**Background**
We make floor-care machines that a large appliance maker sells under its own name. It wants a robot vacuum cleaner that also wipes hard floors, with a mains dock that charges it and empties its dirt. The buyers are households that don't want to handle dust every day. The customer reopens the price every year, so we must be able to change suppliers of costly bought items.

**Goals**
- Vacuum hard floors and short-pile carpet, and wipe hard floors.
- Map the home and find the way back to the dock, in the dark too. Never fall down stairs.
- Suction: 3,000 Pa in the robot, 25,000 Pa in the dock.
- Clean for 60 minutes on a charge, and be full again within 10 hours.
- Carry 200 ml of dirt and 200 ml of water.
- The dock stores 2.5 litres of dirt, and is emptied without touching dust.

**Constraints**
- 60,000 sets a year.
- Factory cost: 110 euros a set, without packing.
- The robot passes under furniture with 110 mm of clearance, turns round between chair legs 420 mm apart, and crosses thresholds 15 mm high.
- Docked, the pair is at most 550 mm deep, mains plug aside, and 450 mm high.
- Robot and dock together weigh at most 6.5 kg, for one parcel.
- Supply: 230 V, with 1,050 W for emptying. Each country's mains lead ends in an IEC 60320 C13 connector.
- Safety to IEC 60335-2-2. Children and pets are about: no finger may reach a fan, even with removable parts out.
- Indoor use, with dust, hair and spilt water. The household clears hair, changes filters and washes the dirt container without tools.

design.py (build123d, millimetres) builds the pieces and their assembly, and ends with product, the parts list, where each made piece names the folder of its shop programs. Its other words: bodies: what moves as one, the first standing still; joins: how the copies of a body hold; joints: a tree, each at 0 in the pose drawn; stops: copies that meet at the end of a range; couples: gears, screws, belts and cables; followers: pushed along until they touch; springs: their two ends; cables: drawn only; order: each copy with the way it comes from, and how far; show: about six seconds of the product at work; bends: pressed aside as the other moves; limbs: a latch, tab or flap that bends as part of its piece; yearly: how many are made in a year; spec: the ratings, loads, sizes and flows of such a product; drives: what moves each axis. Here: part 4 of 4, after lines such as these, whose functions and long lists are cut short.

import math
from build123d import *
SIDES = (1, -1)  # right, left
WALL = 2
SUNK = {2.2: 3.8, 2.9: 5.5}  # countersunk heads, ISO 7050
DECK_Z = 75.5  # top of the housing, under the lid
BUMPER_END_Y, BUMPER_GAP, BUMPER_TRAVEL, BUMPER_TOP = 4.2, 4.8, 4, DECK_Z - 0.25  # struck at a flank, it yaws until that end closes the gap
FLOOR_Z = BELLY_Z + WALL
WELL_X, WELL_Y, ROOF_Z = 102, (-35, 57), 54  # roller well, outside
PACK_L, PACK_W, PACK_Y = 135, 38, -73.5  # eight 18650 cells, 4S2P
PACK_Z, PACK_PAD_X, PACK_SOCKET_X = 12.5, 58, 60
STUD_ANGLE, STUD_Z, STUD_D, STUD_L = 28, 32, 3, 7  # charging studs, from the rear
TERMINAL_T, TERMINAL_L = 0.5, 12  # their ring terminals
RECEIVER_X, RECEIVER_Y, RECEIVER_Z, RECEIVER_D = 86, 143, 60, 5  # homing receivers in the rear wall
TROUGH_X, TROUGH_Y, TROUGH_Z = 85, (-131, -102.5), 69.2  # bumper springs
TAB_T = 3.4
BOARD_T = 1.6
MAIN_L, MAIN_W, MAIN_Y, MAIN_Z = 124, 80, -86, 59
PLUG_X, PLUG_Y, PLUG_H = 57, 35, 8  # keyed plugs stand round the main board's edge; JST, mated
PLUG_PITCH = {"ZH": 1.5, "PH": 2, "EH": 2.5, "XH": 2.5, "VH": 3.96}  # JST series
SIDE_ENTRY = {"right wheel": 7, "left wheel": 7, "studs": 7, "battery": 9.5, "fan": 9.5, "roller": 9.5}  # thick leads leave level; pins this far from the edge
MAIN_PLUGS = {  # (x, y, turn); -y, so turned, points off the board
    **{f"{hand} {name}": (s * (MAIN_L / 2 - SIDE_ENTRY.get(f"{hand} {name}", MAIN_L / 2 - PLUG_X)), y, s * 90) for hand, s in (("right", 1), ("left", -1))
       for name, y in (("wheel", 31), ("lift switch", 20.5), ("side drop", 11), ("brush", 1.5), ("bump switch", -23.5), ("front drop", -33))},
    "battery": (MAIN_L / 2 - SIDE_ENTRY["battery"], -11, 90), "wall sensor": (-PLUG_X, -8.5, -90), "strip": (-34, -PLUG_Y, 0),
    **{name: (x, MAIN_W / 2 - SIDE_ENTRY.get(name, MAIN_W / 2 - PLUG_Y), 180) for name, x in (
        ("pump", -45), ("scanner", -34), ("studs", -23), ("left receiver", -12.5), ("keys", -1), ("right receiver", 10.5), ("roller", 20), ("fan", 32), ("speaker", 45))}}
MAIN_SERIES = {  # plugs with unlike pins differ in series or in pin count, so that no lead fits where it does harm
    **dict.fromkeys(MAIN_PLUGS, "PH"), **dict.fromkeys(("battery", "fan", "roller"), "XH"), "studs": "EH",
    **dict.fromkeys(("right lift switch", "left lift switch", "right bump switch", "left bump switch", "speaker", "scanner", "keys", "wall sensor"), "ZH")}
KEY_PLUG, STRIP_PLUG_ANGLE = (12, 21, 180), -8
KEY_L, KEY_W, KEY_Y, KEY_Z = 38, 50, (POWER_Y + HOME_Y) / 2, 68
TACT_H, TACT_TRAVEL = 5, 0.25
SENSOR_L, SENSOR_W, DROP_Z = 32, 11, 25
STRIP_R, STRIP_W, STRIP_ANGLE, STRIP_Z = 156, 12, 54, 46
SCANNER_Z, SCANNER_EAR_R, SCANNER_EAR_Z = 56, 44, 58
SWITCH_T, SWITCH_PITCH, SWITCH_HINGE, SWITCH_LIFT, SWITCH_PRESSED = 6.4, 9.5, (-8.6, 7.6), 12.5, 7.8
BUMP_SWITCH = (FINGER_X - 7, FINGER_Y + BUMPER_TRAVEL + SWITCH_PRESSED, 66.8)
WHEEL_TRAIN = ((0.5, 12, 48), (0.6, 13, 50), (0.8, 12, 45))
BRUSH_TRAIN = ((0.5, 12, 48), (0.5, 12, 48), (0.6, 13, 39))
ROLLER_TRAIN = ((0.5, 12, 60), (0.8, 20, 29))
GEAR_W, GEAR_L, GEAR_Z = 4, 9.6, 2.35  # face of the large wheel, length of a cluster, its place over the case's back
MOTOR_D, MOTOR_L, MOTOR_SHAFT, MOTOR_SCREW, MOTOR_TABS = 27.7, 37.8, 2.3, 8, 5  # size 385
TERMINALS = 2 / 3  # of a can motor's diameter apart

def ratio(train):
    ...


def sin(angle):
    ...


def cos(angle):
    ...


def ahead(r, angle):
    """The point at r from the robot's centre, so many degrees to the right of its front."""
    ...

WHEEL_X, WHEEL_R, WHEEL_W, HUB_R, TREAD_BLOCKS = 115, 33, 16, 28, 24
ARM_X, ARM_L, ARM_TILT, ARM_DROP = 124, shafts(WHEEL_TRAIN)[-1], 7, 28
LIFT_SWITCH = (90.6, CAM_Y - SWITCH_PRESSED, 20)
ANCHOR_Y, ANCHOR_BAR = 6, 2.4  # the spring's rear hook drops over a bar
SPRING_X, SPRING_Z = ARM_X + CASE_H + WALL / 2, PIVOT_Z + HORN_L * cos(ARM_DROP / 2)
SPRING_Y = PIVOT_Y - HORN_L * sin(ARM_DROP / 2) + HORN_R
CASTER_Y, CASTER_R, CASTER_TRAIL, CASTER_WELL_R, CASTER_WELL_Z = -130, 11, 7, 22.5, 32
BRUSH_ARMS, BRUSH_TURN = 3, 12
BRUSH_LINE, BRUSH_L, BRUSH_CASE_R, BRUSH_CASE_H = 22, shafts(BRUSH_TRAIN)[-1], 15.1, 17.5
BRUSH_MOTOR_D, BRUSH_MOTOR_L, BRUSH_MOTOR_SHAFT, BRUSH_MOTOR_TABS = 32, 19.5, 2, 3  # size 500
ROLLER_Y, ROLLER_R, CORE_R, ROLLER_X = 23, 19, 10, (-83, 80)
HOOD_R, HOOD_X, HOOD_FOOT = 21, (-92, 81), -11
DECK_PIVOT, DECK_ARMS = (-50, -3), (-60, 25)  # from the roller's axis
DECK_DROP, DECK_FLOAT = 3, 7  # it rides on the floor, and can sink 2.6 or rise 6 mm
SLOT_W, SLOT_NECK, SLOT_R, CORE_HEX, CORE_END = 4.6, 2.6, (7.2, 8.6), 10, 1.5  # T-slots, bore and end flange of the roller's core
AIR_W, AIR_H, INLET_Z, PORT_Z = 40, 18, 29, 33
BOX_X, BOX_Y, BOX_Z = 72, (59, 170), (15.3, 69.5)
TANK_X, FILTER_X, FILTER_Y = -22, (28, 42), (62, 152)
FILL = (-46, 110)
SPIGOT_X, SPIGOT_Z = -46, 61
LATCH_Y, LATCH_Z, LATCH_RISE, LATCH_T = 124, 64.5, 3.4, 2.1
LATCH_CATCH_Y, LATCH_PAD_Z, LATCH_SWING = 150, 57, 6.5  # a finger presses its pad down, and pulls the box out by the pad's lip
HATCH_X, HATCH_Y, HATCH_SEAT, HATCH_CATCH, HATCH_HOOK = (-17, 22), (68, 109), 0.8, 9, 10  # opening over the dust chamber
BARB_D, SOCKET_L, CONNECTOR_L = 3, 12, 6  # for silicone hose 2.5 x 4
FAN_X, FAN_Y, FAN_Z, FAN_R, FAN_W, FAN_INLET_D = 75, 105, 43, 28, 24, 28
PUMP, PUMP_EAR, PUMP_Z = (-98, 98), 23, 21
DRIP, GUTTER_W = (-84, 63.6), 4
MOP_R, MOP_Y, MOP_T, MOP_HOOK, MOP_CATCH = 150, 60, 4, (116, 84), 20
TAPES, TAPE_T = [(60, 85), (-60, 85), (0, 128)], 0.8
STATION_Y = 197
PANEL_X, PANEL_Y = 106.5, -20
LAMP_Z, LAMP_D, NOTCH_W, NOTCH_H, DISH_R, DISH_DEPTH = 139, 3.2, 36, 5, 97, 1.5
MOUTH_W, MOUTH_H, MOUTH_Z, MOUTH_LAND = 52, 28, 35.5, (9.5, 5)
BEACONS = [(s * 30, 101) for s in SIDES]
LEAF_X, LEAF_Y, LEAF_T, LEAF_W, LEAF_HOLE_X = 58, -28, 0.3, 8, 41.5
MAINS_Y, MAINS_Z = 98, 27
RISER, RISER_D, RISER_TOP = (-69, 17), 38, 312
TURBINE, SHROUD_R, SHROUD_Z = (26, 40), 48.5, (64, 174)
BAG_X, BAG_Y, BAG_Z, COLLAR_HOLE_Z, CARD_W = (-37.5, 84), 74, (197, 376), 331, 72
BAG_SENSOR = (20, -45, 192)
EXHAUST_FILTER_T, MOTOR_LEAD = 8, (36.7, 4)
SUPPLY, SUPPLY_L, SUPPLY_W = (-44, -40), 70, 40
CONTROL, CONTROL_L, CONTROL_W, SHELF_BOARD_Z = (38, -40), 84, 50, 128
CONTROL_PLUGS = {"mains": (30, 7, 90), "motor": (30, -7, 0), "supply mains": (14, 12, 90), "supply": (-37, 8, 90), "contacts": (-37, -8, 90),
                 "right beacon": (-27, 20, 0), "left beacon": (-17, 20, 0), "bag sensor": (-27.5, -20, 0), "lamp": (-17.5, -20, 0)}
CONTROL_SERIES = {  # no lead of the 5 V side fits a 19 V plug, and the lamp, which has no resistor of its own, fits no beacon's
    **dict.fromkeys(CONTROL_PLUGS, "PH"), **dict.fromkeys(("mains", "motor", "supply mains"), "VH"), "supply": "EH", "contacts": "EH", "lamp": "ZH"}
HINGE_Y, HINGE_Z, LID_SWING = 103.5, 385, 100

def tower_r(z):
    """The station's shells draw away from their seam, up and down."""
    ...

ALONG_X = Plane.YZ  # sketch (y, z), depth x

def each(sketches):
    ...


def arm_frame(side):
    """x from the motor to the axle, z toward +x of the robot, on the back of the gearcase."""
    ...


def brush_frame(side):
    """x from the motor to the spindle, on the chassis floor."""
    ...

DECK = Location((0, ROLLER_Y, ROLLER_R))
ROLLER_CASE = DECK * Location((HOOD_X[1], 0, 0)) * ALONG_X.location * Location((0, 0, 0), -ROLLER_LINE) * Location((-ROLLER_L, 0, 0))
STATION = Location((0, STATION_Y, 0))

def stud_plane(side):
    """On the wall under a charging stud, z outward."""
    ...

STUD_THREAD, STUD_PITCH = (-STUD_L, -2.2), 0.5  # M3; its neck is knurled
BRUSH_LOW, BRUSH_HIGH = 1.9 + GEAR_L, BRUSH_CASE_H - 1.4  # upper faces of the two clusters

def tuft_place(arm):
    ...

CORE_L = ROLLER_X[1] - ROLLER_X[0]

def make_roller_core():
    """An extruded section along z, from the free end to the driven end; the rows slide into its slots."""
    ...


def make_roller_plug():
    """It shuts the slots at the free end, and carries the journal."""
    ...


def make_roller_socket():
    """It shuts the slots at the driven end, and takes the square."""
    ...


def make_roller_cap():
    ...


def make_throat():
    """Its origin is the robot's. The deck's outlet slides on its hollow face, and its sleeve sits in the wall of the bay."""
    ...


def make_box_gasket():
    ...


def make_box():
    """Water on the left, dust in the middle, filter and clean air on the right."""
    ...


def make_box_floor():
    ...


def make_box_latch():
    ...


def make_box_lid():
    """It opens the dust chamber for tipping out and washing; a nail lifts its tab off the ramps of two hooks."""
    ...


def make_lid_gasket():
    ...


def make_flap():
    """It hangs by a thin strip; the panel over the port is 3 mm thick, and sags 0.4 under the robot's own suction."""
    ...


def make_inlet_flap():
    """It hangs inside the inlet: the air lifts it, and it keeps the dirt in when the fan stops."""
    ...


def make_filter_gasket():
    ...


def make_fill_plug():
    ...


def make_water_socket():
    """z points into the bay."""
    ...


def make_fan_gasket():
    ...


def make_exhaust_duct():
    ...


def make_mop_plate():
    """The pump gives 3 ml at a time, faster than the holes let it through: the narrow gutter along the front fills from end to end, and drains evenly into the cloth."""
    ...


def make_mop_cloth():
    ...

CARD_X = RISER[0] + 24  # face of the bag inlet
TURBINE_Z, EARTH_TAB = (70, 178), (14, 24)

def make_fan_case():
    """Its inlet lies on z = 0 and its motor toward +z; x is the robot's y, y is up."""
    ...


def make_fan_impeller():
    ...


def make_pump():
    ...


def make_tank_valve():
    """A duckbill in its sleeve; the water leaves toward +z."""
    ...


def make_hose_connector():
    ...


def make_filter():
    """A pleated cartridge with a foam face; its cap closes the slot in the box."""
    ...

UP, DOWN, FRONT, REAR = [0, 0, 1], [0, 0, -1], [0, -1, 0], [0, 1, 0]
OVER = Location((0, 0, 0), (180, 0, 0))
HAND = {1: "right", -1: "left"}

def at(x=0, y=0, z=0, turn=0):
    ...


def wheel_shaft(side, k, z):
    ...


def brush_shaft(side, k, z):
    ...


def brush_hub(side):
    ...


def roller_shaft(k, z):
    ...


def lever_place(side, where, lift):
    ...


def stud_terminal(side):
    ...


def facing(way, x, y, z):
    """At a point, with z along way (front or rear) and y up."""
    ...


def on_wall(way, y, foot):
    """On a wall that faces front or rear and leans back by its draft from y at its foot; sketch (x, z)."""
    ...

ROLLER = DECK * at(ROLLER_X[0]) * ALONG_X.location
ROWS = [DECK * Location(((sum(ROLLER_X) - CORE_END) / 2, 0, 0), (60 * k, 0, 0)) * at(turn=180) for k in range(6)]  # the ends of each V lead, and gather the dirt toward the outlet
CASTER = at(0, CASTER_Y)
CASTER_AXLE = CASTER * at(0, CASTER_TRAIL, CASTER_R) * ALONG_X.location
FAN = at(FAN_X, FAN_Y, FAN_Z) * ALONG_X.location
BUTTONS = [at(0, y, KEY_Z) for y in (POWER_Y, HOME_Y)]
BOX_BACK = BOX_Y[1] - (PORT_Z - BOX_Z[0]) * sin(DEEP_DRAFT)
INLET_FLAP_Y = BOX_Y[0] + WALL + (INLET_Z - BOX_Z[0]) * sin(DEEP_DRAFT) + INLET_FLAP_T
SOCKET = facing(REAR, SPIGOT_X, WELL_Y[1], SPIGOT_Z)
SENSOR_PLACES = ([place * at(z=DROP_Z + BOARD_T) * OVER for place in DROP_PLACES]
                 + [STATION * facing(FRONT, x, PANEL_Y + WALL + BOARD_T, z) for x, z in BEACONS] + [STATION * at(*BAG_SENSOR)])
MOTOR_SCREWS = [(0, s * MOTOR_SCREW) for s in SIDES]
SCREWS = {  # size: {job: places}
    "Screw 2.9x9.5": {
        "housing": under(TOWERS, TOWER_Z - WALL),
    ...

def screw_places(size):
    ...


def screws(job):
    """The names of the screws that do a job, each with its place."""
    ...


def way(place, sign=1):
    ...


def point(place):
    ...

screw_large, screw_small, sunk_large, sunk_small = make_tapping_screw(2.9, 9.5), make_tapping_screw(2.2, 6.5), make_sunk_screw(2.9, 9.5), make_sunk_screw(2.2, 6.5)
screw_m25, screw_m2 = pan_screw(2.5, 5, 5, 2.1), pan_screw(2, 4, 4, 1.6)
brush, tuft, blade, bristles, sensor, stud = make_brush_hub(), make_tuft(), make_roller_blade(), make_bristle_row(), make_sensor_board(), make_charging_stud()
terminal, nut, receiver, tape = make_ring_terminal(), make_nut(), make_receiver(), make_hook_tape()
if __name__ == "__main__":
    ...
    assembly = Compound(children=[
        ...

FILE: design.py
        ROLLER * make_roller_core(),  # Roller core-1
        ROLLER * make_roller_plug(),  # Roller plug-1
        ROLLER * at(z=CORE_L - CORE_END) * make_roller_socket(),  # Roller socket-1
        ROLLER * at(z=-1.5) * OVER * make_roller_cap(),  # Roller cap-1
        *[place * blade for place in ROWS[::2]],  # Roller blade
        *[place * bristles for place in ROWS[1::2]],  # Bristle row
        Location() * make_throat(),  # Throat-1
        on_wall(REAR, WELL_Y[1], FLOOR_Z) * make_box_gasket(),  # Box gasket-1
        Location() * make_box(),  # Box-1
        Location() * make_box_floor(),  # Box floor-1
        Location() * make_box_latch(),  # Box latch-1
        Location() * make_box_lid(),  # Box lid-1
        at(z=BOX_Z[1] - HATCH_SEAT) * make_lid_gasket(),  # Lid gasket-1
        Location() * make_filter(),  # Filter-1
        at(FILTER_X[1]) * ALONG_X.location * make_filter_gasket(),  # Filter gasket-1
        facing(FRONT, 0, BOX_BACK + 1, 0) * make_flap(),  # Flap-1
        facing(FRONT, 0, INLET_FLAP_Y, 0) * make_inlet_flap(),  # Inlet flap-1
        facing(FRONT, SPIGOT_X, BOX_Y[0], SPIGOT_Z) * make_tank_valve(),  # Tank valve-1
        at(*FILL, BOX_Z[1]) * make_fill_plug(),  # Fill plug-1
        SOCKET * make_water_socket(),  # Water socket-1
        SOCKET * at(z=-SOCKET_L - 0.5) * make_hose_connector(),  # Hose connector-1
        at(*PUMP, PUMP_Z) * make_pump(),  # Pump-1
        FAN * make_fan_case(),  # Fan-1
        FAN * make_fan_impeller(),  # Fan impeller-1
        FAN * OVER * make_fan_gasket(),  # Fan gasket-1
        Location() * make_exhaust_duct(),  # Exhaust duct-1
        Location() * make_mop_plate(),  # Mop plate-1
        Location() * make_mop_cloth(),  # Mop cloth-1
        *[at(x, y, MOP_T - TAPE_T) * tape for x, y in TAPES],  # Hook tape
        *[place * screw_large for place in screw_places("Screw 2.9x9.5")],  # Screw 2.9x9.5
        *[place * screw_small for place in screw_places("Screw 2.2x6.5")],  # Screw 2.2x6.5
        *[place * sunk_large for place in screw_places("Sunk screw 2.9x9.5")],  # Sunk screw 2.9x9.5
        *[place * sunk_small for place in screw_places("Sunk screw 2.2x6.5")],  # Sunk screw 2.2x6.5
        *[place * screw_m25 for place in screw_places("Screw M2.5x5")],  # Screw M2.5x5
        *[place * screw_m2 for place in screw_places("Screw M2x4")],  # Screw M2x4
    ])


# ---------------------------------------------------------------- product

def made(material, finish, *names, **more):
    return {name: {"folder": name.lower().replace(" ", "_"), "material": material, "finish": finish, **more} for name in names}


def unit(bought, material, **parts):
    """A bought part; each of its pieces is (finish, grams) or (finish, grams, more words)."""
    return {name.replace("_", " "): {"bought": bought, "material": material, "finish": p[0], "grams": p[1], **(p[2] if p[2:] else {})} for name, p in parts.items()}


def motor_threads(d, pitch):
    return {"threads": [{"male": False, "d": d, "pitch": pitch, "from": [x, y, 0], "to": [x, y, -3]} for x, y in MOTOR_SCREWS]}


def one(*names):
    return [f"{name}-1" for name in names]


def some(name, *numbers):
    return [f"{name}-{k}" for k in numbers]


def hinge(name, on, place, axis=None, **more):
    return {"name": name, "type": "hinge", "on": on, "moves": name, "at": point(place), "axis": axis or way(place), **more}


def slide(name, on, place, axis, travel, **more):
    return {"name": name, "type": "slide", "on": on, "moves": name, "at": point(place), "axis": axis, "range": [0, travel], **more}


def gearing(train, joints, gears):
    """Each shaft of a train follows the next; joints and gears run from the motor to the output."""
    return [{"follows": joints[k], "drive": joints[k + 1], "ratio": -driven / driving, "between": gears[k:k + 2]} for k, (_, driving, driven) in enumerate(train)]


def put(copies, source=UP, travel=30, **more):
    return {"put": each(copies), "from": source, "travel": travel, **more}


def start(copy):
    return {"put": each(copy)}


def drive(job):
    return put(list(screws(job)), way(next(iter(screws(job).values()))), 12)


def group(name, *steps):
    return {"group": name, "steps": list(steps)}


MATT, GLOSS, INNER, SMOKE = "#2a2b2f plastic", "#17171a plastic", "#202124 plastic", "#2b2226 plastic"
PIECES = {
    **made("ABS", "#222226 plastic", "Top housing", "Bumper band", "Bumper rim", "Turret cap"),
    **made("ABS", MATT, "Bumper lip"),

    **made("ABS", INNER, "Chassis", "Bottom cover", "Battery door", "Right wheel housing", "Left wheel housing", "Right arm", "Left arm", "Wheel hub",
           "Deck", "Roller core", "Exhaust duct", "Mop plate", "Lid liner", "Riser", "Bag inlet"),
    **made("ABS", "grey plastic", "Guard"),
    **made("ABS", "chrome", "Turret collar", "Button bezel"),
    **made("ABS", "clear", "Box", "Box floor", "Box lid"),
    **made("ABS V0", MATT, "Station base", "Lower body", "Upper cylinder", "Bag chamber", "Station lid"),
    **made("ABS", GLOSS, "Top lid"),
    **made("PC", GLOSS, "Dock panel", "Side window"),
    **made("PC", SMOKE, "Bumper window"),
    **made("PC", "#2c3140 plastic", "Power button", "Home button"),
    **made("PC", "clear", "Duct cover"),
    **made("PP V0", INNER, "Motor shroud", "Filter grille"),
    **made("acetal (POM)", "white plastic", "Motor pinion", "Brush pinion", "Second gear", "Brush gear", "Brush spindle", "Roller drive", "Roller plug", "Roller socket", "Roller cap", "Caster wheel", "Box latch"),
    **made("PA6", "#d9cfae plastic", "First gear", "Axle gear", "Roller gear"),
    **made("PA6", INNER, "Caster fork", "Brush hub", "Right arm cover", "Left arm cover", "Brush gearcase", "Brush gear lid", "Roller gearcase", "Roller gear cover"),
    **made("TPE", "#55565a rubber", "Tyre", "Throat"),
    **made("rubber NBR", "#c8541e rubber", "Roller blade", "Scraper"),
    **made("rubber EPDM", "black rubber", "Upper mount", "Lower mount", "Riser grommet", "Lead grommet", "Lid seal"),
    **made("silicone", "grey rubber", "Flap", "Inlet flap", "Fill plug", "Water socket"),
    **made("foam", "black foam", "Fan gasket", "Mouth seal", "Duct gasket", "Filter foam", "Card seal", "Box gasket", "Filter gasket", "Lid gasket", "Battery pad", "Riser collar"),
    **made("felt", "#8f9aa6 felt", "Mop cloth"),
    **made("felt", "white felt", "Exhaust filter"),
    **made("aluminium 5052-H32", "#55575e aluminium", "Turret disc"),
    **made("cold-heading steel C10C", "zinc steel", "Axle", "Caster stem", "Caster axle", "Hinge pin"),
    **made("brass C260", "nickel", "Charging stud", threads=[{"male": True, "d": STUD_D, "pitch": STUD_PITCH, "from": [0, 0, STUD_THREAD[1]], "to": [0, 0, STUD_THREAD[0]]}]),
    **made("phosphor bronze", "nickel", "Contact leaf", flexible=True),
    **made("stainless steel 304", "stainless steel", "Bumper spring"),
    **made("spring steel", "steel", "Wheel spring"),
    **made("FR4", "green", "Main board", "Button board", "Sensor board", "Sensor strip", "Station board"),
    **unit("RS-385 brushed can motor with knurled shaft and Hall encoder, 12 V, 9500 rpm", "steel", Wheel_motor=("zinc steel", 76, motor_threads(2.5, 0.45)), Wheel_rotor=("steel", 3)),
    **unit("RS-385 brushed can motor with knurled shaft, 12 V, 9500 rpm", "steel", Roller_motor=("zinc steel", 74, motor_threads(2.5, 0.45)), Roller_rotor=("steel", 2)),
    **unit("RF-500 brushed can motor with knurled shaft, 12 V, 7000 rpm", "steel", Brush_motor=("zinc steel", 44, motor_threads(2, 0.4)), Brush_rotor=("steel", 0.65)),
    **unit("360 degree laser scanner with spin motor, 5 V 2 W", "abs", Scanner_base=("black plastic", 115), Scanner_head=("black plastic", 60)),
    **unit("brushless fan motor with driver, spiral case and inlet guard, 14.4 V 28 W, 27000 rpm, 3000 Pa", "pbt", Fan=("black plastic", 105), Fan_impeller=("grey plastic", 15)),
    **unit("vacuum motor 230 V 1050 W, 40000 rpm, with earth tab, thermal cutout and thermal fuse", "steel", Vacuum_motor=("zinc steel", 780), Vacuum_rotor=("aluminium", 70)),
    **unit("SS-5GL snap switch with hinge lever, 5 A", "pbt", Microswitch=("black plastic", 1.6), Switch_lever=("stainless steel", 0.15)),
    **unit("tactile switch 6 x 6 x 5, surface mount, 1.6 N", "pa6", Tactile_switch=("black plastic", 0.25), Tactile_plunger=("grey plastic", 0.03)),
    **unit("lithium-ion pack 4S2P of 18650 cells, 14.4 V 5200 mAh, with protection board, thermistor and blade contacts", "pvc", Battery=("blue plastic", 395)),
    **unit("blade connector for packs, 5 poles, 2.5 mm pitch, 7 A a pole, snap-in", "pa6", Pack_socket=("black plastic", 1.5)),
    **unit("diaphragm water pump 12 V 1.5 W, 100 ml/min", "pom", Pump=("white plastic", 24)),
    **unit("duckbill check valve 3 mm, opens at 3 kPa", "silicone", Tank_valve=("red rubber", 0.03)),  # the full tank presses with 0.6 kPa
    **unit("straight barbed connector for 2.5 mm hose", "pp", Hose_connector=("white plastic", 0.06)),
    **unit("self-adhesive hook tape 100 x 16", "pa6", Hook_tape=("black plastic", 0.6)),
    **unit("crimp ring terminal M3, 0.25 to 0.5 mm2", "brass", Ring_terminal=("nickel", 0.25)),
    **unit("infrared receiver 38 kHz, 3.3 V, with lens and lead", "epoxy", Homing_receiver=("black plastic", 0.5)),
    **unit("time-of-flight range module 3.3 V", "abs", Wall_sensor=("black plastic", 3)),
    **unit("mylar voice speaker, 28 mm, 8 ohm, 0.5 W", "steel", Speaker=("black plastic", 6)),
    **unit("pleated HEPA filter cartridge in an ABS frame, with foam prefilter, 90 x 54 x 14", "abs", Filter=("white plastic", 16)),
    **unit("nylon bristle tuft 4 x 2 x 72", "pa6", Tuft=("black plastic", 0.4)),
    **unit("nylon bristle strip with T foot, V form, 161 long", "pa6", Bristle_row=("black plastic", 3)),
    **unit("nonwoven dust bag 3 L with collar card and pull-up shutter", "fabric", Dust_bag=("white fabric", 33)),
    **unit("open frame power supply 230 V to 19 V, limited to 1 A, 19 W", "FR4", Power_supply=("#b8a24a plastic", 55)),
    **unit("IEC appliance inlet C14, 10 A, with 6.3 A fuse, snap-in, 2 mm panel", "pa6", Mains_inlet=("black plastic", 17)),
    **unit("sintered bronze bush 5 x 9 x 8", "sintered bronze SINT-A50, oil-soaked", Bush=("bronze", 2.3)),
    "Lamp": {"bought": "LED 3", "finish": "#35c4f0 plastic"},
    "Foot": {"bought": "FOOT 10x2"},
    "Nut M3": {"bought": "ISO4032 M3"},
    **{name: {"bought": f"ISO2338 {size}"} for name, size in (("Gear pin", "2x14"), ("Brush pin", "2x18"))},
    **{size: {"bought": size.replace("Screw M", "ISO7045 M").replace("Screw", "TAPPING")} for size in SCREWS if size.startswith("Screw")},
    **{f"Sunk screw {d}x{length}": {"bought": f"countersunk thread-forming screw {d} x {length}", "material": "steel", "finish": "blackened steel", "grams": grams,
                                    "threads": [{"male": True, "d": d, "pitch": -pitch, "from": [0, 0, (d - SUNK[d]) / 2], "to": [0, 0, -length]}]} for d, length, pitch, grams in ((2.9, 9.5, 1.1, 0.45), (2.2, 6.5, 0.8, 0.17))},
}

BODIES = {
    "station": one("Station base"),
    "lid": one("Station lid", "Lid liner", "Lid seal") + list(screws("liner")),
    "bag": one("Dust bag"),
    "station fan": one("Vacuum rotor"),
    "robot": one("Chassis", "Bottom cover", "Battery door", "Battery", "Pack socket", "Top housing", "Top lid", "Turret collar", "Turret cap", "Turret disc", "Scanner base", "Button bezel", "Button board", "Main board",
                 "Sensor strip", "Wall sensor", "Speaker", "Right wheel housing", "Left wheel housing", "Throat", "Box gasket", "Water socket", "Pump", "Fan", "Fan gasket", "Exhaust duct", "Mop plate", "Mop cloth")
    + one("Hose connector") + some("Hook tape", 1, 2, 3) + [c for name in ("Ring terminal", "Nut M3", "Homing receiver") for c in some(name, 1, 2)]
    + [c for name in ("Battery pad", "Tactile switch", "Charging stud", "Bumper spring", "Wheel spring", "Brush gearcase", "Brush gear lid", "Brush motor") for c in some(name, 1, 2)]
    + [c for name in ("Sensor board", "Microswitch", "Brush pin") for c in some(name, 1, 2, 3, 4)]
    + [c for job in ("housing", "battery door", "bottom cover", "brush drives", "scanner", "fan", "wheel modules", "main board", "duct and pump", "drop sensors", "top boards", "top lid", "right brush motor", "left brush motor")
       for c in screws(job)],
    "bumper": one("Bumper band", "Bumper rim", "Bumper lip", "Bumper window", "Side window") + list(screws("lip")),
    "scanner": one("Scanner head"),
    "fan": one("Fan impeller"),
    "power button": ["Power button-1", "Tactile plunger-1"],
    "home button": ["Home button-1", "Tactile plunger-2"],
    "caster": one("Caster fork", "Caster stem", "Caster axle"),
    "caster wheel": one("Caster wheel"),
    "deck": one("Deck", "Guard", "Scraper", "Roller gearcase", "Roller gear cover", "Roller motor", "Roller cap") + ["Gear pin-5", "Bush-3"] + [c for job in ("roller gears", "roller gearcase", "roller motor") for c in screws(job)],
    "roller motor": ["Roller rotor-1", "Motor pinion-3"],
    "roller gear": one("Roller gear"),
    "roller": one("Roller drive", "Roller core", "Roller plug", "Roller socket") + some("Roller blade", 1, 2, 3) + some("Bristle row", 1, 2, 3),
    "box": one("Box", "Box floor", "Box latch", "Box lid", "Lid gasket", "Filter", "Filter gasket", "Flap", "Inlet flap", "Tank valve", "Fill plug") + list(screws("latch")),
}
JOINTS = [
    hinge("lid", "station", STATION * at(0, HINGE_Y, HINGE_Z), [-1, 0, 0], range=[0, LID_SWING], holds_by="hand"),  # it rests shut or on its stop; pushed further, it tips the station
    slide("bag", "station", STATION * at(CARD_X, RISER[1], COLLAR_HOLE_Z), UP, 200, comes_out=True, lifts_off=True, after={"lid": LID_SWING}),
    hinge("station fan", "station", STATION * at(*TURBINE, TURBINE_Z[1] - 30)),
    slide("robot", "station", at(z=WHEEL_R), FRONT, 400, loose=True),
    slide("bumper", "robot", at(0, TROUGH_Y[0], TROUGH_Z), REAR, BUMPER_TRAVEL),  # it also yaws a little when it is struck at one side
    hinge("scanner", "robot", at(z=SCANNER_Z + 9)),
    hinge("fan", "robot", FAN * at(z=FAN_W)),
    slide("power button", "robot", BUTTONS[0] * at(z=TACT_H), DOWN, TACT_TRAVEL),
    slide("home button", "robot", BUTTONS[1] * at(z=TACT_H), DOWN, TACT_TRAVEL),
    hinge("caster", "robot", CASTER * at(z=CASTER_WELL_Z + 5)),
    hinge("caster wheel", "caster", CASTER_AXLE),
    hinge("deck", "robot", DECK * at(0, *DECK_PIVOT), [1, 0, 0], range=[-DECK_DROP, DECK_FLOAT], holds_by="load", lifted=True),  # the floor carries it; it hangs on its stop when the robot is lifted
    *[hinge(name, "deck", roller_shaft(k, GEAR_Z)) for k, name in enumerate(("roller motor", "roller gear", "roller"))],
    slide("box", "robot", at(0, BOX_Y[0], INLET_Z), REAR, 125, comes_out=True, after={"box latch": 6}),
]
COUPLES = gearing(ROLLER_TRAIN, ["roller motor", "roller gear", "roller"], ["Motor pinion-3", "Roller gear-1", "Roller drive-1"])
STOPS = [
    {"joint": "lid", "at": LID_SWING, "between": one("Station lid", "Upper cylinder")},
    {"joint": "bumper", "at": 0, "between": one("Bumper rim", "Top housing")},
    {"joint": "bumper", "at": BUMPER_TRAVEL, "between": one("Bumper rim", "Top housing")},
    {"joint": "bumper", "at": BUMPER_TRAVEL, "between": one("Bumper band", "Chassis")},
    {"joint": "deck", "at": -DECK_DROP, "between": one("Deck", "Bottom cover")},
    {"joint": "deck", "at": DECK_FLOAT, "between": one("Deck", "Chassis")},
]
JOINS = [[*one(a, b), how] for a, b, how in (
    ("Mains inlet", "Station base", "snap"), ("Duct gasket", "Station base", "glue"), ("Dock panel", "Lower body", "snap"), ("Mouth seal", "Dock panel", "glue"), ("Lamp", "Lower body", "glue"),
    ("Riser collar", "Station base", "glue"), ("Riser", "Riser grommet", "press"), ("Bag inlet", "Riser", "glue"), ("Riser grommet", "Bag chamber", "press"), ("Filter grille", "Bag chamber", "snap"), ("Lid seal", "Lid liner", "glue"),
    ("Hinge pin", "Bag chamber", "press"), ("Turret disc", "Turret cap", "glue"), ("Speaker", "Chassis", "glue"), ("Bumper rim", "Bumper band", "weld"), ("Bumper window", "Bumper band", "glue"),
    ("Side window", "Bumper band", "glue"), ("Caster stem", "Caster fork", "press"), ("Caster axle", "Caster fork", "press"), ("Guard", "Deck", "snap"), ("Scraper", "Guard", "glue"),
    ("Roller plug", "Roller core", "press"), ("Roller socket", "Roller core", "press"), ("Throat", "Chassis", "press"), ("Box floor", "Box", "weld"), ("Flap", "Box", "snap"), ("Fill plug", "Box", "press"), ("Water socket", "Chassis", "press"),
    ("Lead grommet", "Bag chamber", "press"), ("Card seal", "Bag inlet", "glue"), ("Box gasket", "Chassis", "glue"), ("Filter gasket", "Filter", "glue"), ("Pack socket", "Chassis", "snap"),
    ("Fan gasket", "Fan", "glue"), ("Filter", "Box", "press"), ("Mop plate", "Chassis", "snap"),
    ("Box lid", "Box", "snap"), ("Lid gasket", "Box", "glue"), ("Inlet flap", "Box", "snap"), ("Tank valve", "Box", "press"), ("Hose connector", "Water socket", "press"))]
# Guard, grille and mop plate pull off over their ramps at about 25, 8 and 12 N.
JOINS += [[c, "Station base-1", "glue"] for c in some("Foot", 1, 2, 3, 4)]
JOINS += [[c, "Battery door-1", "glue"] for c in some("Battery pad", 1, 2)]
JOINS += [join for c in some("Hook tape", 1, 2, 3) for join in ([c, "Mop plate-1", "glue"], ["Mop cloth-1", c, "linked"])]  # the cloth's loops hang in the hooks, and peel off for washing
JOINS += [["Motor pinion-3", "Roller rotor-1", "press"], ["Gear pin-5", "Roller gearcase-1", "press"], ["Gear pin-5", "Roller gear cover-1", "press"], ["Bush-3", "Roller cap-1", "press"]]

# Rated torque is the motor's at best efficiency, through the train at 90% a stage; peak torque is what its current limit leaves.
DRIVES = [
    {"joint": "roller", "by": one("Roller motor", "Roller rotor"), "rated": 0.047, "peak": 0.15, "speed": round(9500 * 6 / ratio(ROLLER_TRAIN))},
    {"joint": "scanner", "by": one("Scanner base", "Scanner head"), "rated": 0.004, "peak": 0.015, "speed": 2160},
    {"joint": "fan", "by": one("Fan", "Fan impeller"), "rated": 0.008, "peak": 0.013, "speed": 27000 * 6},
    {"joint": "station fan", "by": one("Vacuum motor", "Vacuum rotor"), "rated": 0.15, "peak": 0.4, "speed": 40000 * 6},
]
FOLLOWERS, SPRINGS, MODULES = [], [], []

for n, side in enumerate(SIDES, 1):
    hand, out, inward = HAND[side], [side, 0, 0], [-side, 0, 0]
    arm, cover, housing = one(f"{hand.title()} arm", f"{hand.title()} arm cover", f"{hand.title()} wheel housing")
    wheel_joints = [f"{hand} {name}" for name in ("wheel motor", "first gear", "second gear", "wheel")]
    wheel_gears = [f"{name}-{n}" for name in ("Motor pinion", "First gear", "Second gear", "Axle gear")]
    brush_joints = [f"{hand} {name}" for name in ("brush motor", "upper brush gear", "lower brush gear", "brush")]
    brush_gears = [f"Brush pinion-{n}", f"Brush gear-{n}", f"First gear-{n + 2}", f"Brush spindle-{n}"]
    pins, brush_pins, tufts = some("Gear pin", 2 * n - 1, 2 * n), some("Brush pin", 2 * n - 1, 2 * n), some("Tuft", *range((n - 1) * BRUSH_ARMS + 1, n * BRUSH_ARMS + 1))
    BODIES |= {
        f"{hand} arm": [arm, cover, f"Wheel motor-{n}", f"Bush-{n}", *pins, *screws(f"{hand} arm"), *screws(f"{hand} wheel motor")],
        **{joint: [gear] for joint, gear in zip(wheel_joints + brush_joints, wheel_gears + brush_gears)},
        f"{hand} bump switch": [f"Switch lever-{n}"],
        f"{hand} lift switch": [f"Switch lever-{n + 2}"]}
    BODIES[wheel_joints[0]].append(f"Wheel rotor-{n}")
    BODIES[wheel_joints[3]] += [f"Axle-{n}", f"Wheel hub-{n}", f"Tyre-{n}"]
    BODIES[brush_joints[0]].append(f"Brush rotor-{n}")
    BODIES[brush_joints[3]] += [f"Brush hub-{n}", *tufts, list(screws("brushes"))[n - 1]]
    bump, lift = lever_place(side, BUMP_SWITCH, 0), lever_place(side, LIFT_SWITCH, 0)
    JOINTS += [
        hinge(f"{hand} arm", "robot", arm_frame(side), [-1, 0, 0], range=[0, ARM_DROP], lifted=True),
        *[hinge(joint, f"{hand} arm", wheel_shaft(side, k, GEAR_Z), [1, 0, 0]) for k, joint in enumerate(wheel_joints)],
        *[hinge(joint, "robot", brush_shaft(side, k, BRUSH_LOW)) for k, joint in enumerate(brush_joints)],
        hinge(f"{hand} bump switch", "robot", bump, way(bump, -1), range=[0, SWITCH_LIFT]),
        hinge(f"{hand} lift switch", "robot", lift, way(lift, -1), range=[0, SWITCH_LIFT])]
    COUPLES += gearing(WHEEL_TRAIN, wheel_joints, wheel_gears) + gearing(BRUSH_TRAIN, brush_joints, brush_gears)
    STOPS += [{"joint": f"{hand} arm", "at": 0, "between": [arm, housing]}, {"joint": f"{hand} arm", "at": ARM_DROP, "between": [arm, "Chassis-1"]}]
    FOLLOWERS += [{"joint": f"{hand} bump switch", "between": [f"Switch lever-{n}", "Bumper rim-1"], "toward": -1},
                  {"joint": f"{hand} lift switch", "between": [f"Switch lever-{n + 2}", arm], "toward": -1}]
    SPRINGS += [{"copy": f"Wheel spring-{n}", "from": ["robot", [side * SPRING_X, ANCHOR_Y, SPRING_Z]], "to": [f"{hand} arm", [side * SPRING_X, SPRING_Y, SPRING_Z]]},
                {"copy": f"Bumper spring-{n}", "from": ["robot", [side * TROUGH_X, TROUGH_Y[1], TROUGH_Z]], "to": ["bumper", [side * TROUGH_X, TROUGH_Y[0] + TAB_T, TROUGH_Z]]}]
    DRIVES += [{"joint": f"{hand} wheel", "by": [f"Wheel motor-{n}", f"Wheel rotor-{n}"], "rated": 0.33, "peak": 0.85, "speed": round(9500 * 6 / ratio(WHEEL_TRAIN))},
               {"joint": f"{hand} brush", "by": [f"Brush motor-{n}", f"Brush rotor-{n}"], "rated": 0.05, "peak": 0.2, "speed": round(7000 * 6 / ratio(BRUSH_TRAIN))}]
    JOINS += [[a, b, "press"] for a, b in ((wheel_gears[0], f"Wheel rotor-{n}"), (brush_gears[0], f"Brush rotor-{n}"), (f"Bush-{n}", arm), (f"Axle-{n}", f"Wheel hub-{n}"), (f"Axle-{n}", wheel_gears[3]),
                                           (f"Charging stud-{n}", "Top housing-1"), *((pin, seat) for pin in pins for seat in (arm, cover)),
                                           *((pin, f"{seat}-{n}") for pin in brush_pins for seat in ("Brush gearcase", "Brush gear lid")))]
    JOINS += [[f"Microswitch-{n}", "Top housing-1", "glue"], [f"Microswitch-{n + 2}", "Chassis-1", "glue"], [f"Homing receiver-{n}", "Top housing-1", "glue"]]
    JOINS += [[f"Tyre-{n}", f"Wheel hub-{n}", "overmould"], [f"Tactile switch-{n}", "Button board-1", "solder"], *([f"Brush hub-{n}", tuft, "overmould"] for tuft in tufts)]
    MODULES += [
        group(f"{hand} wheel", start(f"Wheel hub-{n}"), put(f"Tyre-{n}", out), put(f"Axle-{n}", inward, 40)),
        group(f"{hand} wheel arm", start(arm), put(f"Bush-{n}", inward), put(pins, out), put([f"Wheel motor-{n}", f"Wheel rotor-{n}"], inward, 50), drive(f"{hand} wheel motor"),
              put(wheel_gears[0], out), put(wheel_gears[1], out), put(wheel_gears[3], out), put(f"@{hand} wheel", inward, 40), put(wheel_gears[2], out), put(cover, out), drive(f"{hand} arm")),
        group(f"{hand} brush motor", start(f"Brush gear lid-{n}"), put([f"Brush motor-{n}", f"Brush rotor-{n}"]), drive(f"{hand} brush motor"), put(brush_gears[0], DOWN)),
        group(f"{hand} brush drive", start(f"Brush gearcase-{n}"), put(brush_pins), put(brush_gears[3]), put(brush_gears[2]), put(brush_gears[1]), put(f"@{hand} brush motor")),
        group(f"{hand} brush", start(f"Brush hub-{n}"), *[put(tuft, way(brush_hub(side) * tuft_place(k) * ALONG_X.location), 12) for k, tuft in enumerate(tufts)])]

RIGHT, LEFT = [1, 0, 0], [-1, 0, 0]
ORDER = [
    start("Station base-1"), put(some("Foot", 1, 2, 3, 4), DOWN), put("Duct cover-1", DOWN), drive("duct cover"), put("Mains inlet-1", REAR, 45), put("Duct gasket-1", FRONT), put("Riser collar-1"),
    put("Lower body-1", UP, 140), drive("base"), put("Lamp-1", REAR), put(one("Power supply", "Station board"), UP, 70), drive("station boards"),
    group("panel", start("Dock panel-1"), put(some("Sensor board", 5, 6), REAR), drive("beacons"), put(some("Contact leaf", 1, 2), FRONT), put(some("Ring terminal", 3, 4), FRONT),
          drive("contacts"), put("Mouth seal-1", FRONT)),
    put("@panel", FRONT, 120),
    group("chamber", start("Bag chamber-1"), put("Upper mount-1", DOWN, 70), put(one("Vacuum motor", "Vacuum rotor"), DOWN, 70), put(one("Lower mount", "Exhaust filter"), DOWN), put("Motor shroud-1", DOWN, 120), drive("shroud"),
          put("Filter foam-1", UP, 220), put("Filter grille-1", UP, 220), put("Lead grommet-1", UP, 220), put("Sensor board-7", UP, 220), drive("bag sensor"), put("Riser grommet-1", UP, 220)),
    group("riser", start("Riser-1"), put("Bag inlet-1"), put("Card seal-1", RIGHT)),
    group("tower", start("Upper cylinder-1"), put("@chamber", UP, 340)),
    # The leads of motor, earth and bag sensor are plugged in while the tower is held 170 mm up, with 50 mm of room for a hand under the shroud.
    put("@tower", UP, 170), drive("chamber"), put("@riser", UP, 340), put("Dust bag-1", UP, 210),
    group("station lid", start("Station lid-1"), put("Lid liner-1", DOWN), drive("liner"), put("Lid seal-1", DOWN)),
    put("@station lid"), put("Hinge pin-1", RIGHT, 80),
    *MODULES,
    group("caster", start("Caster fork-1"), put("Caster wheel-1", DOWN), put("Caster axle-1", RIGHT, 40)),
    group("roller cap", start("Roller cap-1"), put("Bush-3", RIGHT)),
    group("roller", start("Roller core-1"), put("Roller socket-1", RIGHT), put(some("Roller blade", 1, 2, 3) + some("Bristle row", 1, 2, 3), LEFT, CORE_L + 5), put("Roller plug-1", LEFT), put("@roller cap", LEFT)),
    group("roller drive", start("Roller gearcase-1"), put("Gear pin-5", RIGHT), put(one("Roller motor", "Roller rotor"), LEFT), drive("roller motor"), put("Motor pinion-3", RIGHT), put("Roller gear-1", RIGHT),
          put("Roller drive-1", RIGHT), put("Roller gear cover-1", RIGHT), drive("roller gears")),
    group("guard", start("Guard-1"), put("Scraper-1", FRONT, 10)),
    group("deck", start("Deck-1"), put("@roller drive", RIGHT, 60), drive("roller gearcase")),
    group("bumper", start("Bumper band-1"), put("Bumper window-1", FRONT), put("Side window-1", LEFT), put("Bumper rim-1")),
    group("top", start("Top housing-1"), *[put(f"Charging stud-{n}", way(stud_plane(s).location)) for n, s in enumerate(SIDES, 1)],
          *[put(f"{name}-{n}", way(stud_terminal(s)), 12) for name in ("Ring terminal", "Nut M3") for n, s in enumerate(SIDES, 1)], put(some("Homing receiver", 1, 2), FRONT, 12), put("@bumper", UP, 70), put(some("Bumper spring", 1, 2)),
          put(one("Power button", "Home button")), put(one("Button bezel", "Turret collar")), put("Top lid-1"), drive("top lid"),
          *[put([f"Microswitch-{n}", f"Switch lever-{n}"], DOWN, 60) for n in (1, 2)],
          group("keys", start("Button board-1"), *[put([f"Tactile switch-{n}", f"Tactile plunger-{n}"]) for n in (1, 2)]),
          put("@keys", DOWN, 60), put(one("Sensor strip", "Wall sensor"), DOWN, 50), drive("top boards"), put("Bumper lip-1", DOWN), drive("lip")),
    group("fan", start(one("Fan", "Fan impeller")), put("Fan gasket-1", LEFT)),
    group("turret", start("Turret cap-1"), put("Turret disc-1")),
    group("filter", start("Filter-1"), put("Filter gasket-1", RIGHT)),
    group("battery door", start("Battery door-1"), put(some("Battery pad", 1, 2))),
    group("box", start("Box-1"), {"put": ["Inlet flap-1"], "path": [[0, 6, 0], [0, 0, -45]]}, put("Box floor-1", DOWN), put("Box latch-1"), drive("latch"), put("Flap-1", REAR), put("Tank valve-1", FRONT, 12),
          put(one("Fill plug", "Lid gasket")), put("Box lid-1"), put("@filter", UP, 65)),
    group("socket", start("Water socket-1"), put("Hose connector-1", FRONT, 12)),
    group("mop", start("Mop plate-1"), put(some("Hook tape", 1, 2, 3), DOWN), put("Mop cloth-1", DOWN)),
    group("robot", start("Chassis-1"), put(some("Sensor board", 1, 2, 3, 4), UP, 60), drive("drop sensors"), *[put([f"Microswitch-{n}", f"Switch lever-{n}"], UP, 60) for n in (3, 4)], put("Speaker-1", UP, 50),
          put("@caster", DOWN), put("Caster stem-1", UP, 50), put("@right wheel arm", UP, 80), put("@left wheel arm", UP, 80),
          put(one("Right wheel housing", "Left wheel housing"), UP, 60), drive("wheel modules"), put(some("Wheel spring", 1, 2)),
          put("@right brush drive", UP, 70), put("@left brush drive", UP, 70), drive("brush drives"), put("@fan", UP, 70), drive("fan"), put("Exhaust duct-1", UP, 70), put("Pump-1", UP, 60), drive("duct and pump"),
          {"put": ["Throat-1"], "path": [[0, -8, 0], [0, 0, -50]]}, put("@deck", DOWN, 50), put("Bottom cover-1", DOWN), drive("bottom cover"), put("@socket", REAR, 140), put("Box gasket-1", REAR, 130), put("Pack socket-1", DOWN, 55),
          put("Main board-1"), drive("main board"), put(one("Scanner base", "Scanner head")), put("@turret", UP, 50), drive("scanner"), put("@top", UP, 90), drive("housing"),
          put("Battery-1", DOWN, 55), put("@battery door", DOWN), drive("battery door"), {"put": ["@roller"], "path": [[-5.6, 0, 0], [0, 0, -50]]}, put("@guard", DOWN),
          put("@right brush", DOWN), put("@left brush", DOWN), drive("brushes"), put("@mop", DOWN), put("@box", REAR, 125)),
    put("@robot", FRONT, 120),
]


# ---------------------------------------------------------------- cables

def headings(places, first, last):
    return [v.normalized() for v in (Vector(first), *((b - a).normalized() + (c - b).normalized() for a, b, c in zip(places, places[1:], places[2:])), Vector(last))]


def lead(d, finish, first, last, *points, body="robot", origin=Location()):
    """A wire or hose through points, leaving the first along first and reaching the last along last. A point may name another body."""
    places = [(origin * at(*p[:3])).position for p in points]
    return {"d": d, "finish": finish,
            "through": [[p[3] if p[3:] else body, [round(v, 2) for v in place], [round(v, 3) for v in along]] for p, place, along in zip(points, places, headings(places, first, last))]}


def loom(cores, d, first, terminals, pins, points, last=DOWN, flat=2, **more):
    """Cores that leave a part side by side, run as a round bundle, and fan out into a plug.

    cores: a colour for each pin, None for a free one. terminals, pins: the step from one core to the next, at the part and at the plug. flat: how many points lie in the plug's row.
    """
    places, count = [Vector(*p[:3]) for p in points], len(cores)
    across, frames = Vector(terminals), []
    for along in headings(places, first, last):
        across = (across - along * across.dot(along)).normalized()
        frames.append((across, along.cross(across)))
    radius, wires = d / 2 / sin(180 / count) if cores.count(None) < count - 1 else 0, []
    for k, colour in enumerate(cores):
        place, turn = k - (count - 1) / 2, 360 * k / count
        offsets = [Vector(terminals) * place, *[(u * -cos(turn) + v * sin(turn)) * radius for u, v in frames[1:-flat]], *[Vector(pins) * place] * flat]
        if colour:
            wires.append(lead(d, f"{colour} plastic", first, last, *[(*(p + offset), *named[3:]) for p, offset, named in zip(places, offsets, points)], **more))
    return wires


def into_plug(before, x, y, z, rise, bend):
    """The arch by which a cable comes down into an upright plug."""
    back = Vector(before[0] - x, before[1] - y).normalized() * bend
    return [(x + 1.2 * back.X, y + 1.2 * back.Y, z + rise + bend), (x + 0.25 * back.X, y + 0.25 * back.Y, z + rise + 0.6 * bend), (x, y, z + rise - 0.5 * bend), (x, y, z)]


def to_main(plug, cores, d, first, terminals, *points, side=1, every=1):
    """A loom from a part to its plug on the main board; side -1 mirrors its way, and every=2 leaves a pin free between the cores."""
    x, y, turn = MAIN_PLUGS[plug]
    pitch = every * PLUG_PITCH[MAIN_SERIES[plug]]
    points = [(side * p[0], *p[1:]) for p in points]
    pins, out = Vector(x, y + MAIN_Y, MAIN_Z + BOARD_T), Vector(sin(turn), -cos(turn), 0)
    if plug in SIDE_ENTRY:
        last, way_in = -out, [(SIDE_ENTRY[plug] + 3, 3), (3, 3), (0, 2)]
    else:  # an arch over the mated plug
        out *= math.copysign(1, out.dot(Vector(*points[-1][:3]) - pins))
        last, way_in = DOWN, [(3, PLUG_H + 3), (0, PLUG_H), (0, 0)]
    points += [tuple(pins + out * u + Vector(0, 0, z)) for u, z in way_in]
    return loom(cores, d, (side * first[0], *first[1:]), terminals, (pitch * cos(turn), pitch * sin(turn), 0), points, last, len(way_in))


def to_control(plug, cores, d, first, terminals, *points, every=1):
    """A loom from a part to its plug on the station's board; every=2 leaves a pin free between the cores."""
    x, y, turn = CONTROL_PLUGS[plug]
    pitch = every * PLUG_PITCH[CONTROL_SERIES[plug]]
    arch = into_plug(points[-1], CONTROL[0] + x, CONTROL[1] + y, SHELF_BOARD_Z + BOARD_T, 7 * d, 4.5 * d)
    return loom(cores, d, first, terminals, (pitch * cos(turn), pitch * sin(turn), 0), [*points, *arch], body="station", origin=STATION)


def step(place, x=0, y=0):
    """A step in the plane of a placed part."""
    return tuple((place * at(x, y)).position - place.position)


# Rails
#   230 V, 4.7 A: inlet with its 6.3 A fuse, to the station board; from there to the power supply, and through the 16 A relay K1 to the vacuum motor, whose frame is earthed.
#   19 V, 1 A: power supply, station board (1.5 A fuse, shunt, 5 V from an AP63205), contact leaves, charging studs, main board. There it feeds the logic, whatever the pack's state,
#     and a MAX1873 charger, which gives the pack 0.75 A up to 16.8 V with no help from the controller.
#   14.4 V, 3.6 A running and 6 A fused: the pack, with its own protection and thermistor, through its socket by two cores a pole, and through the main switch, a MOSFET, to the main board's plane.
#   5 V, 1.2 A from a TPS5430: scanner, amplifier, infrared LEDs, button lights. 3.3 V, 0.9 A from an AP63203: controller, navigation computer with its radio, gyro, sensors.
# Drives and sensors, each on the main board's plug of its name; the 12 V motors are pulsed down from the pack's voltage
#   Wheel motors: a DRV8871 bridge each, limited to 2 A; five wires, with the Hall encoder. They stop when a lift switch, which opens at 21 mm of drop, stays open for 1 s;
#     on the edge of a step the arms swing right out for a shorter time.
#   Roller, side brushes, pump: a 5.7 A MOSFET each, two wires; shunts cut a jammed roller at 2.5 A and a jammed brush at 0.35 A. Fan: its own driver, four wires.
#   Scanner: four wires, to the navigation computer. Wall sensor: I2C. Drop sensors and strip: analogue inputs, read with their LEDs on and off, so that daylight drops out.
#   Homing receivers, bump switches, lift switches, buttons: digital inputs. The robot backs in by the scanner's view of the station and the two receivers' view of its coded beacons.
#   The power button closes the main switch, and the controller holds it; a long press, or the watchdog of a hung controller, lets go, and all drives and logic are dead.
#   In the station, beacons, bag sensor (its LED pulsed) and lamp hang on the ATtiny814.
# Plugs: JST ZH bears 1 A, PH 2 A, EH and XH 3 A, VH 10 A. Speaker, studs and contacts leave the middle pin of three free, the wall sensor the outer two of six.
#   The station's mains plugs use only the outer pins: of three for the motor, four for the inlet, five for the power supply. None closes a circuit in another's place.
# The leads to the top housing and to the bag chamber lie in loops, so that these can be lifted to reach the plugs.
SIGNAL, POWER, MAINS, HOSE = 0.8, 1.3, 2.4, 4  # over the insulation: AWG 28, AWG 24 and 0.75 mm2; silicone hose
LED_PINS_X = 1  # middle of pins 3 and 4 of a sensor board's plug, which feed its LED
PAIR, TRIO, QUAD, LINE = ("red", "black"), ("red", "white", "black"), ("red", "black", "white", "yellow"), ("brown", "blue")
SENSOR = ("red", "white", "yellow", "black")
CABLES = [
    *to_main("battery", ("red", "red", "white", "black", "black"), POWER, RIGHT, (0, 2.5, 0), (PACK_SOCKET_X + 3.4, PACK_Y, ROOF_Z + 1.4), (73, -75, 56.5), (79, -85, 60), (75, -95, 64)),
    *to_main("fan", QUAD, POWER, UP, (1.5, 0, 0), (106, FAN_Y, FAN_Z + 15), (105, 97, 65), (94, 60, 67), (84, 0, 64), (66, -28, 67), (42, -35, 67)),
    *to_main("roller", PAIR, POWER, LEFT, step(ROLLER_CASE, y=TERMINALS * MOTOR_D), (*point(ROLLER_CASE * at(z=-MOTOR_L - MOTOR_TABS)), "deck"), (32.5, -21, 33, "deck"), (35, -24, 42, "deck"), (42, -25.5, 47.5), (46, -26, 54),
             (45, -31, 64), (37, -36, 68), (25, -36.5, 66)),
    *to_main("pump", PAIR, SIGNAL, REAR, (8, 0, 0), (PUMP[0], PUMP[1] + 18, PUMP_Z + 15), (-99, 123, 45), (-99, 112, 59), (-97, 70, 67), (-90, 10, 66), (-74, -26, 68), (-49, -40, 71)),
    *to_main("scanner", QUAD, SIGNAL, LEFT, (0, 1.25, 0), (-41, 0, 63.5), (-48, -8, 64), (-44, -30, 69), (-35, -40, 71)),
    *to_main("speaker", PAIR, SIGNAL, (-1, 0.3, 0), (0, 0, 3), (156, 46.2, 46), (149, 48, 51), (138, 47, 62), (112, 45, 63), (96, 30, 62), (88, 0, 61), (72, -24, 64), (49, -40, 70.5), every=2),
    *to_main("wall sensor", QUAD, SIGNAL, (0.5, -1, 0), (0, 0, 1.25), (-154.5, -36, 45), (-150, -50, 48), (-147, -72, 52), (-136, -83, 55), (-110, -90, 57), (-90, -92, 59), (-69, -94, 70.5)),
    *to_main("strip", ("red", *["white"] * 5, "yellow", "black"), SIGNAL, (0, 1, 0.3), step(at(turn=STRIP_PLUG_ANGLE), -1), (*ahead(STRIP_R - 2, STRIP_PLUG_ANGLE), STRIP_Z + BOARD_T + 0.6), (-19, -144, 51), (-2, -142, 53), (12, -141, 54), (17, -135, 55),
             (10, -129, 56), (-10, -131, 57), (-24, -137, 61), (-33, -135, 69)),

    *to_main("keys", ("red", *["white"] * 3, "black"), SIGNAL, (0, 1, 0.2), (-1, 0, 0), (KEY_PLUG[0], KEY_PLUG[1] + KEY_Y, KEY_Z + 0.6), (14, -73, 69.8), (22, -70, 70.5), (27, -78, 71.3), (27, -96, 70), (34, -103, 69),
             (40, -96, 70), (39, -76, 71.3), (32, -66, 71.3), (10, -66, 71.3), (0, -62, 71.3)),
    *to_main("studs", ("red", None), POWER, UP, (0.2, 0, 0), point(stud_terminal(1) * at(TERMINAL_L, 0, 1.25)), (82, 144, 50), (93, 137, 52), (106, 130, 56), (110, 118, 62), (110, 96, 63), (100, 60, 64), (87, 0, 58),
             (58, -36, 58), (0, -41, 58), (-12.5, -38.5, 62), (-19.5, -38, 64.5), every=2),
    *to_main("studs", (None, "black"), POWER, UP, (0.2, 0, 0), point(stud_terminal(-1) * at(TERMINAL_L, 0, 1.25)), (-79, 143, 51), (-80, 115, 62), (-80, 60, 67), (-80, 0, 64), (-60, -32, 62), (-38, -37, 66), (-27, -37, 65), every=2),
    lead(HOSE, "clear", FRONT, DOWN, point(SOCKET * at(z=-SOCKET_L - CONNECTOR_L)), (-56, 24, 60), (-74, 25, 59), (-86, 42, 59), (-90, 66, 62), (-92.5, 82, 60), (PUMP[0] + 5, PUMP[1] - 10, PUMP_Z + 27)),
    lead(3, "clear", REAR, DOWN, (SPIGOT_X, BOX_Y[0] + WALL, SPIGOT_Z), (SPIGOT_X, 69, 57), (SPIGOT_X, 74, 44), (SPIGOT_X, 74, BOX_Z[0] + 1.5), body="box"),  # dip tube to the tank's floor
    lead(HOSE, "clear", UP, DOWN, (PUMP[0] - 5, PUMP[1] - 10, PUMP_Z + 27), (-103, 75, 61), (-97, 63, 48), (-86, 63, 33), (*DRIP, FLOOR_Z + 8)),
    *to_control("mains", LINE, MAINS, FRONT, (14, 0, 0), (0, MAINS_Y - 32, MAINS_Z + 3), (-8, 52, 42), (-28, 46, 62), (-39, 16, 92), (-33, -4, 126), (-10, -17, 152), (28, -36, 158), every=3),
    lead(MAINS, "green and yellow plastic", FRONT, UP, (0, MAINS_Y - 32, MAINS_Z + 7), (5, 53, 36), (24, 47, 30), (48, 43, 28), (70, 42, 28), (82, 54, 29), (72, 70, 30), (52, 82, 32), (32, 80, 35), (28, 63, 39), (44, 51, 41),
         (62, 56, 43), (60, 72, 45), (45, 70, 50), (TURBINE[0] + EARTH_TAB[0], TURBINE[1] + EARTH_TAB[1], 60),
         (TURBINE[0] + EARTH_TAB[0], TURBINE[1] + EARTH_TAB[1], TURBINE_Z[0] + 1), body="station", origin=STATION),
    *to_control("motor", LINE, MAINS, DOWN, (0, 2 * MOTOR_LEAD[1], 0), (TURBINE[0] + MOTOR_LEAD[0], TURBINE[1], TURBINE_Z[0] + 12), (TURBINE[0] + MOTOR_LEAD[0], TURBINE[1], 62), (61, 26, 47), (66, 6, 56), (68, -4, 90), (73, -5, 128), (80, -16, 152), (84, -32, 160), every=2),
    *to_control("supply mains", LINE, MAINS, UP, (0, 2 * PLUG_PITCH["VH"], 0), (SUPPLY[0] + 31, SUPPLY[1], SHELF_BOARD_Z + 9), (-9, -39, 157), (10, -31, 168), (28, -24, 166), every=4),
    *to_control("supply", PAIR, POWER, UP, (0, 4, 0), (SUPPLY[0] - 31, SUPPLY[1], SHELF_BOARD_Z + 9), (-70, -37, 152), (-45, -30, 155), (-16, -30, 149)),
    *to_control("bag sensor", SENSOR, SIGNAL, DOWN, (0.9, 0, 0), BAG_SENSOR, (*BAG_SENSOR[:2], 187), (*BAG_SENSOR[:2], 183), (*BAG_SENSOR[:2], 177), (14, -52, 169), (-15, -52, 168), (-60, -42, 166), (-80, -48, 163),
                (-64, -63, 160), (-26, -64, 156), (-12, -78, 152), (2, -79, 148), (9, -72, 144)),
    *to_control("lamp", PAIR, SIGNAL, REAR, (2.54, 0, 0), (0, 8.8 - tower_r(LAMP_Z), LAMP_Z), (4, -88, 139), (16, -72, 140)),
]
for n, side in enumerate(SIDES):
    hand, arm = HAND[side], f"{HAND[side]} arm"
    motor = brush_frame(1) * at(z=BRUSH_CASE_H + WALL + BRUSH_MOTOR_L + BRUSH_MOTOR_TABS)
    CABLES += [
        *to_main(f"{hand} wheel", ("red", "blue", "orange", "white", "black"), POWER, UP, (0, 1.35, 0), (80.5, -65, 47.5, arm), (80.5, -66, 54, arm), (80, -62, 61), (74, -56, 64.5), side=side),
        *to_main(f"{hand} lift switch", PAIR, SIGNAL, UP, (16 * side, 0, 0), (LIFT_SWITCH[0], LIFT_SWITCH[1] - 7, LIFT_SWITCH[2] + 1.6), (86, -73, 28), (78, -74, 38), (75, -71, 52), (74, -68, 64), (68, -66, 71), side=side),
        *to_main(f"{hand} bump switch", PAIR, SIGNAL, DOWN, (8.8, 0, 0), (BUMP_SWITCH[0] - 3.6, BUMP_SWITCH[1] + 7, BUMP_SWITCH[2] - 1.6), (108, -83, 58), (110, -96, 50), (102, -108, 48), (88, -106, 52), (76, -104, 63),
                 (66, -107, 70.5), side=side),
        *to_main(f"{hand} receiver", TRIO, SIGNAL, FRONT, (2, 0, 0), (RECEIVER_X, RECEIVER_Y - 4, RECEIVER_Z), (88, 134, 63), (102, 126, 68), (104, 96, 69), (97, 60, 70), (84, 0, 69), (60, -26, 71), (34, -38, 71),
                 (16, -41, 71), side=side),
        *to_main(f"{hand} brush", PAIR, SIGNAL, RIGHT, step(brush_frame(side), y=TERMINALS * BRUSH_MOTOR_D), point(motor), (70, -116, 56), (74, -106, 61), (73, -92, 69), (67, -85, 71), side=side),
        *to_main(f"{hand} front drop", SENSOR, SIGNAL, UP, step(SENSOR_PLACES[2 * n], 1), (42, -144, DROP_Z + BOARD_T), (44, -140, 42), (46, -131, 62), (48, -123, 70.5), side=side),
        *to_main(f"{hand} side drop", SENSOR, SIGNAL, UP, step(SENSOR_PLACES[2 * n + 1], 1), (150, -30, DROP_Z + BOARD_T), (149.5, -38, 35), (148, -56, 40), (147, -73, 47), (136, -82, 52), (110, -88, 54), (90, -89, 56),
                 (76, -82, 66), (68, -76, 71), side=side),
        *to_control(f"{hand} beacon", PAIR, SIGNAL, REAR, (1, 0, 0), (BEACONS[n][0] + LED_PINS_X, PANEL_Y + WALL + BOARD_T, BEACONS[0][1]), (side * 26, -11.5, 103), (side * 14, -10.5, 111), (8 + side * 6, -10.5, 124),
                    (14 + side * 5, -13, 139)),
        *to_control("contacts", ("red", None) if side > 0 else (None, "black"), POWER, (-side, 0, 0), (0, 0, 0.1), (side * (LEAF_X - TERMINAL_L), LEAF_Y + 0.4, STUD_Z), (side * LEAF_HOLE_X, PANEL_Y - 3, STUD_Z),
                    (side * LEAF_HOLE_X, PANEL_Y + 3, STUD_Z), (side * 41, -10, 42), (side * 34, -10, 58), (side * 8, -10, 78), (side * 3 - 5, -8, 118), (side * 2 - 6, -16, 141), (-4, -34, 146), every=2)]

RUN = 300


def driven(place, distance):
    """Joint values when the robot stands that far from the station and has covered that distance; the caster always trails."""
    roll = math.degrees(place / WHEEL_R)
    return {"robot": place, "right wheel": roll, "left wheel": roll, "caster wheel": math.degrees(distance / CASTER_R)}


def sweeping(turns):
    return {"right brush": -360 * turns, "left brush": 360 * turns, "roller": 720 * turns, "scanner": 720 * turns, "fan": 1080 * turns}


product = {
    "name": "Robot vacuum with self-emptying station",
    "yearly": 60000,
    "pieces": PIECES,
    "bodies": BODIES,
    "joins": JOINS,
    "joints": JOINTS,
    "stops": STOPS,
    "couples": COUPLES,
    "followers": FOLLOWERS,
    "springs": SPRINGS,
    "bends": [[f"Contact leaf-{n}", f"Charging stud-{n}"] for n in (1, 2)],
    "drives": DRIVES,
    "limbs": [{"name": "box latch", "of": "Box latch-1", "box": [[-12, LATCH_Y + 13, LATCH_PAD_Z - 1], [12, 175, DECK_Z]], "at": [0, LATCH_Y + 13, LATCH_Z + LATCH_RISE], "axis": LEFT, "range": [0, LATCH_SWING]},
              {"name": "flap", "of": "Flap-1", "box": [[-30, 0, -3], [30, PORT_Z + 10, 2]], "at": [0, BOX_BACK + 1, PORT_Z + 10], "axis": RIGHT, "range": [0, 60]},
              {"name": "inlet flap", "of": "Inlet flap-1", "box": [[-30, 0, -1], [30, INLET_Z + 14, 2]], "at": [0, INLET_FLAP_Y, INLET_Z + 14], "axis": RIGHT, "range": [0, 70]}],
    "cables": CABLES,
    "order": ORDER,
    "show": [{"move": {"power button": TACT_TRAVEL}, "seconds": 0.2},
             {"move": {"power button": 0, "inlet flap": 60, **driven(RUN, RUN), **sweeping(3)}, "seconds": 1.8, "steady": True},
             {"move": {"bumper": BUMPER_TRAVEL, "deck": DECK_FLOAT}, "seconds": 0.2},
             {"move": {"bumper": 0, "deck": 0, "caster": 180}, "seconds": 0.3},
             {"move": {**driven(0, 2 * RUN), **sweeping(5)}, "seconds": 1.6, "steady": True},
             {"light": True, "move": {"station fan": 3600, "flap": 50}, "seconds": 0.8},
             {"move": {"flap": 0, "inlet flap": 0, "lid": LID_SWING}, "seconds": 0.8},
             {"move": {"lid": 0}, "seconds": 0.6}],
    "spec": {"grams": 5800,
             "size": [350, 483, 395], "volts": 230, "watts": 1050,
             "loads": [{"in": "Bag chamber-1", "bar": 0.25}],  # the vacuum, with the mouth blocked
             "flows": [{"of": "air", "bar": 0.03, "in": [0, ROLLER_Y + HOOD_R + 2, INLET_Z], "out": [0, LATCH_Y - 20, PORT_Z], "open": {"inlet flap": 70}, "bore": 15},
                       {"of": "air", "bar": 0.25, "in": [0, STATION_Y + PANEL_Y, MOUTH_Z], "out": [CARD_X - 3, STATION_Y + RISER[1], COLLAR_HOLE_Z], "bore": 24}]},
}
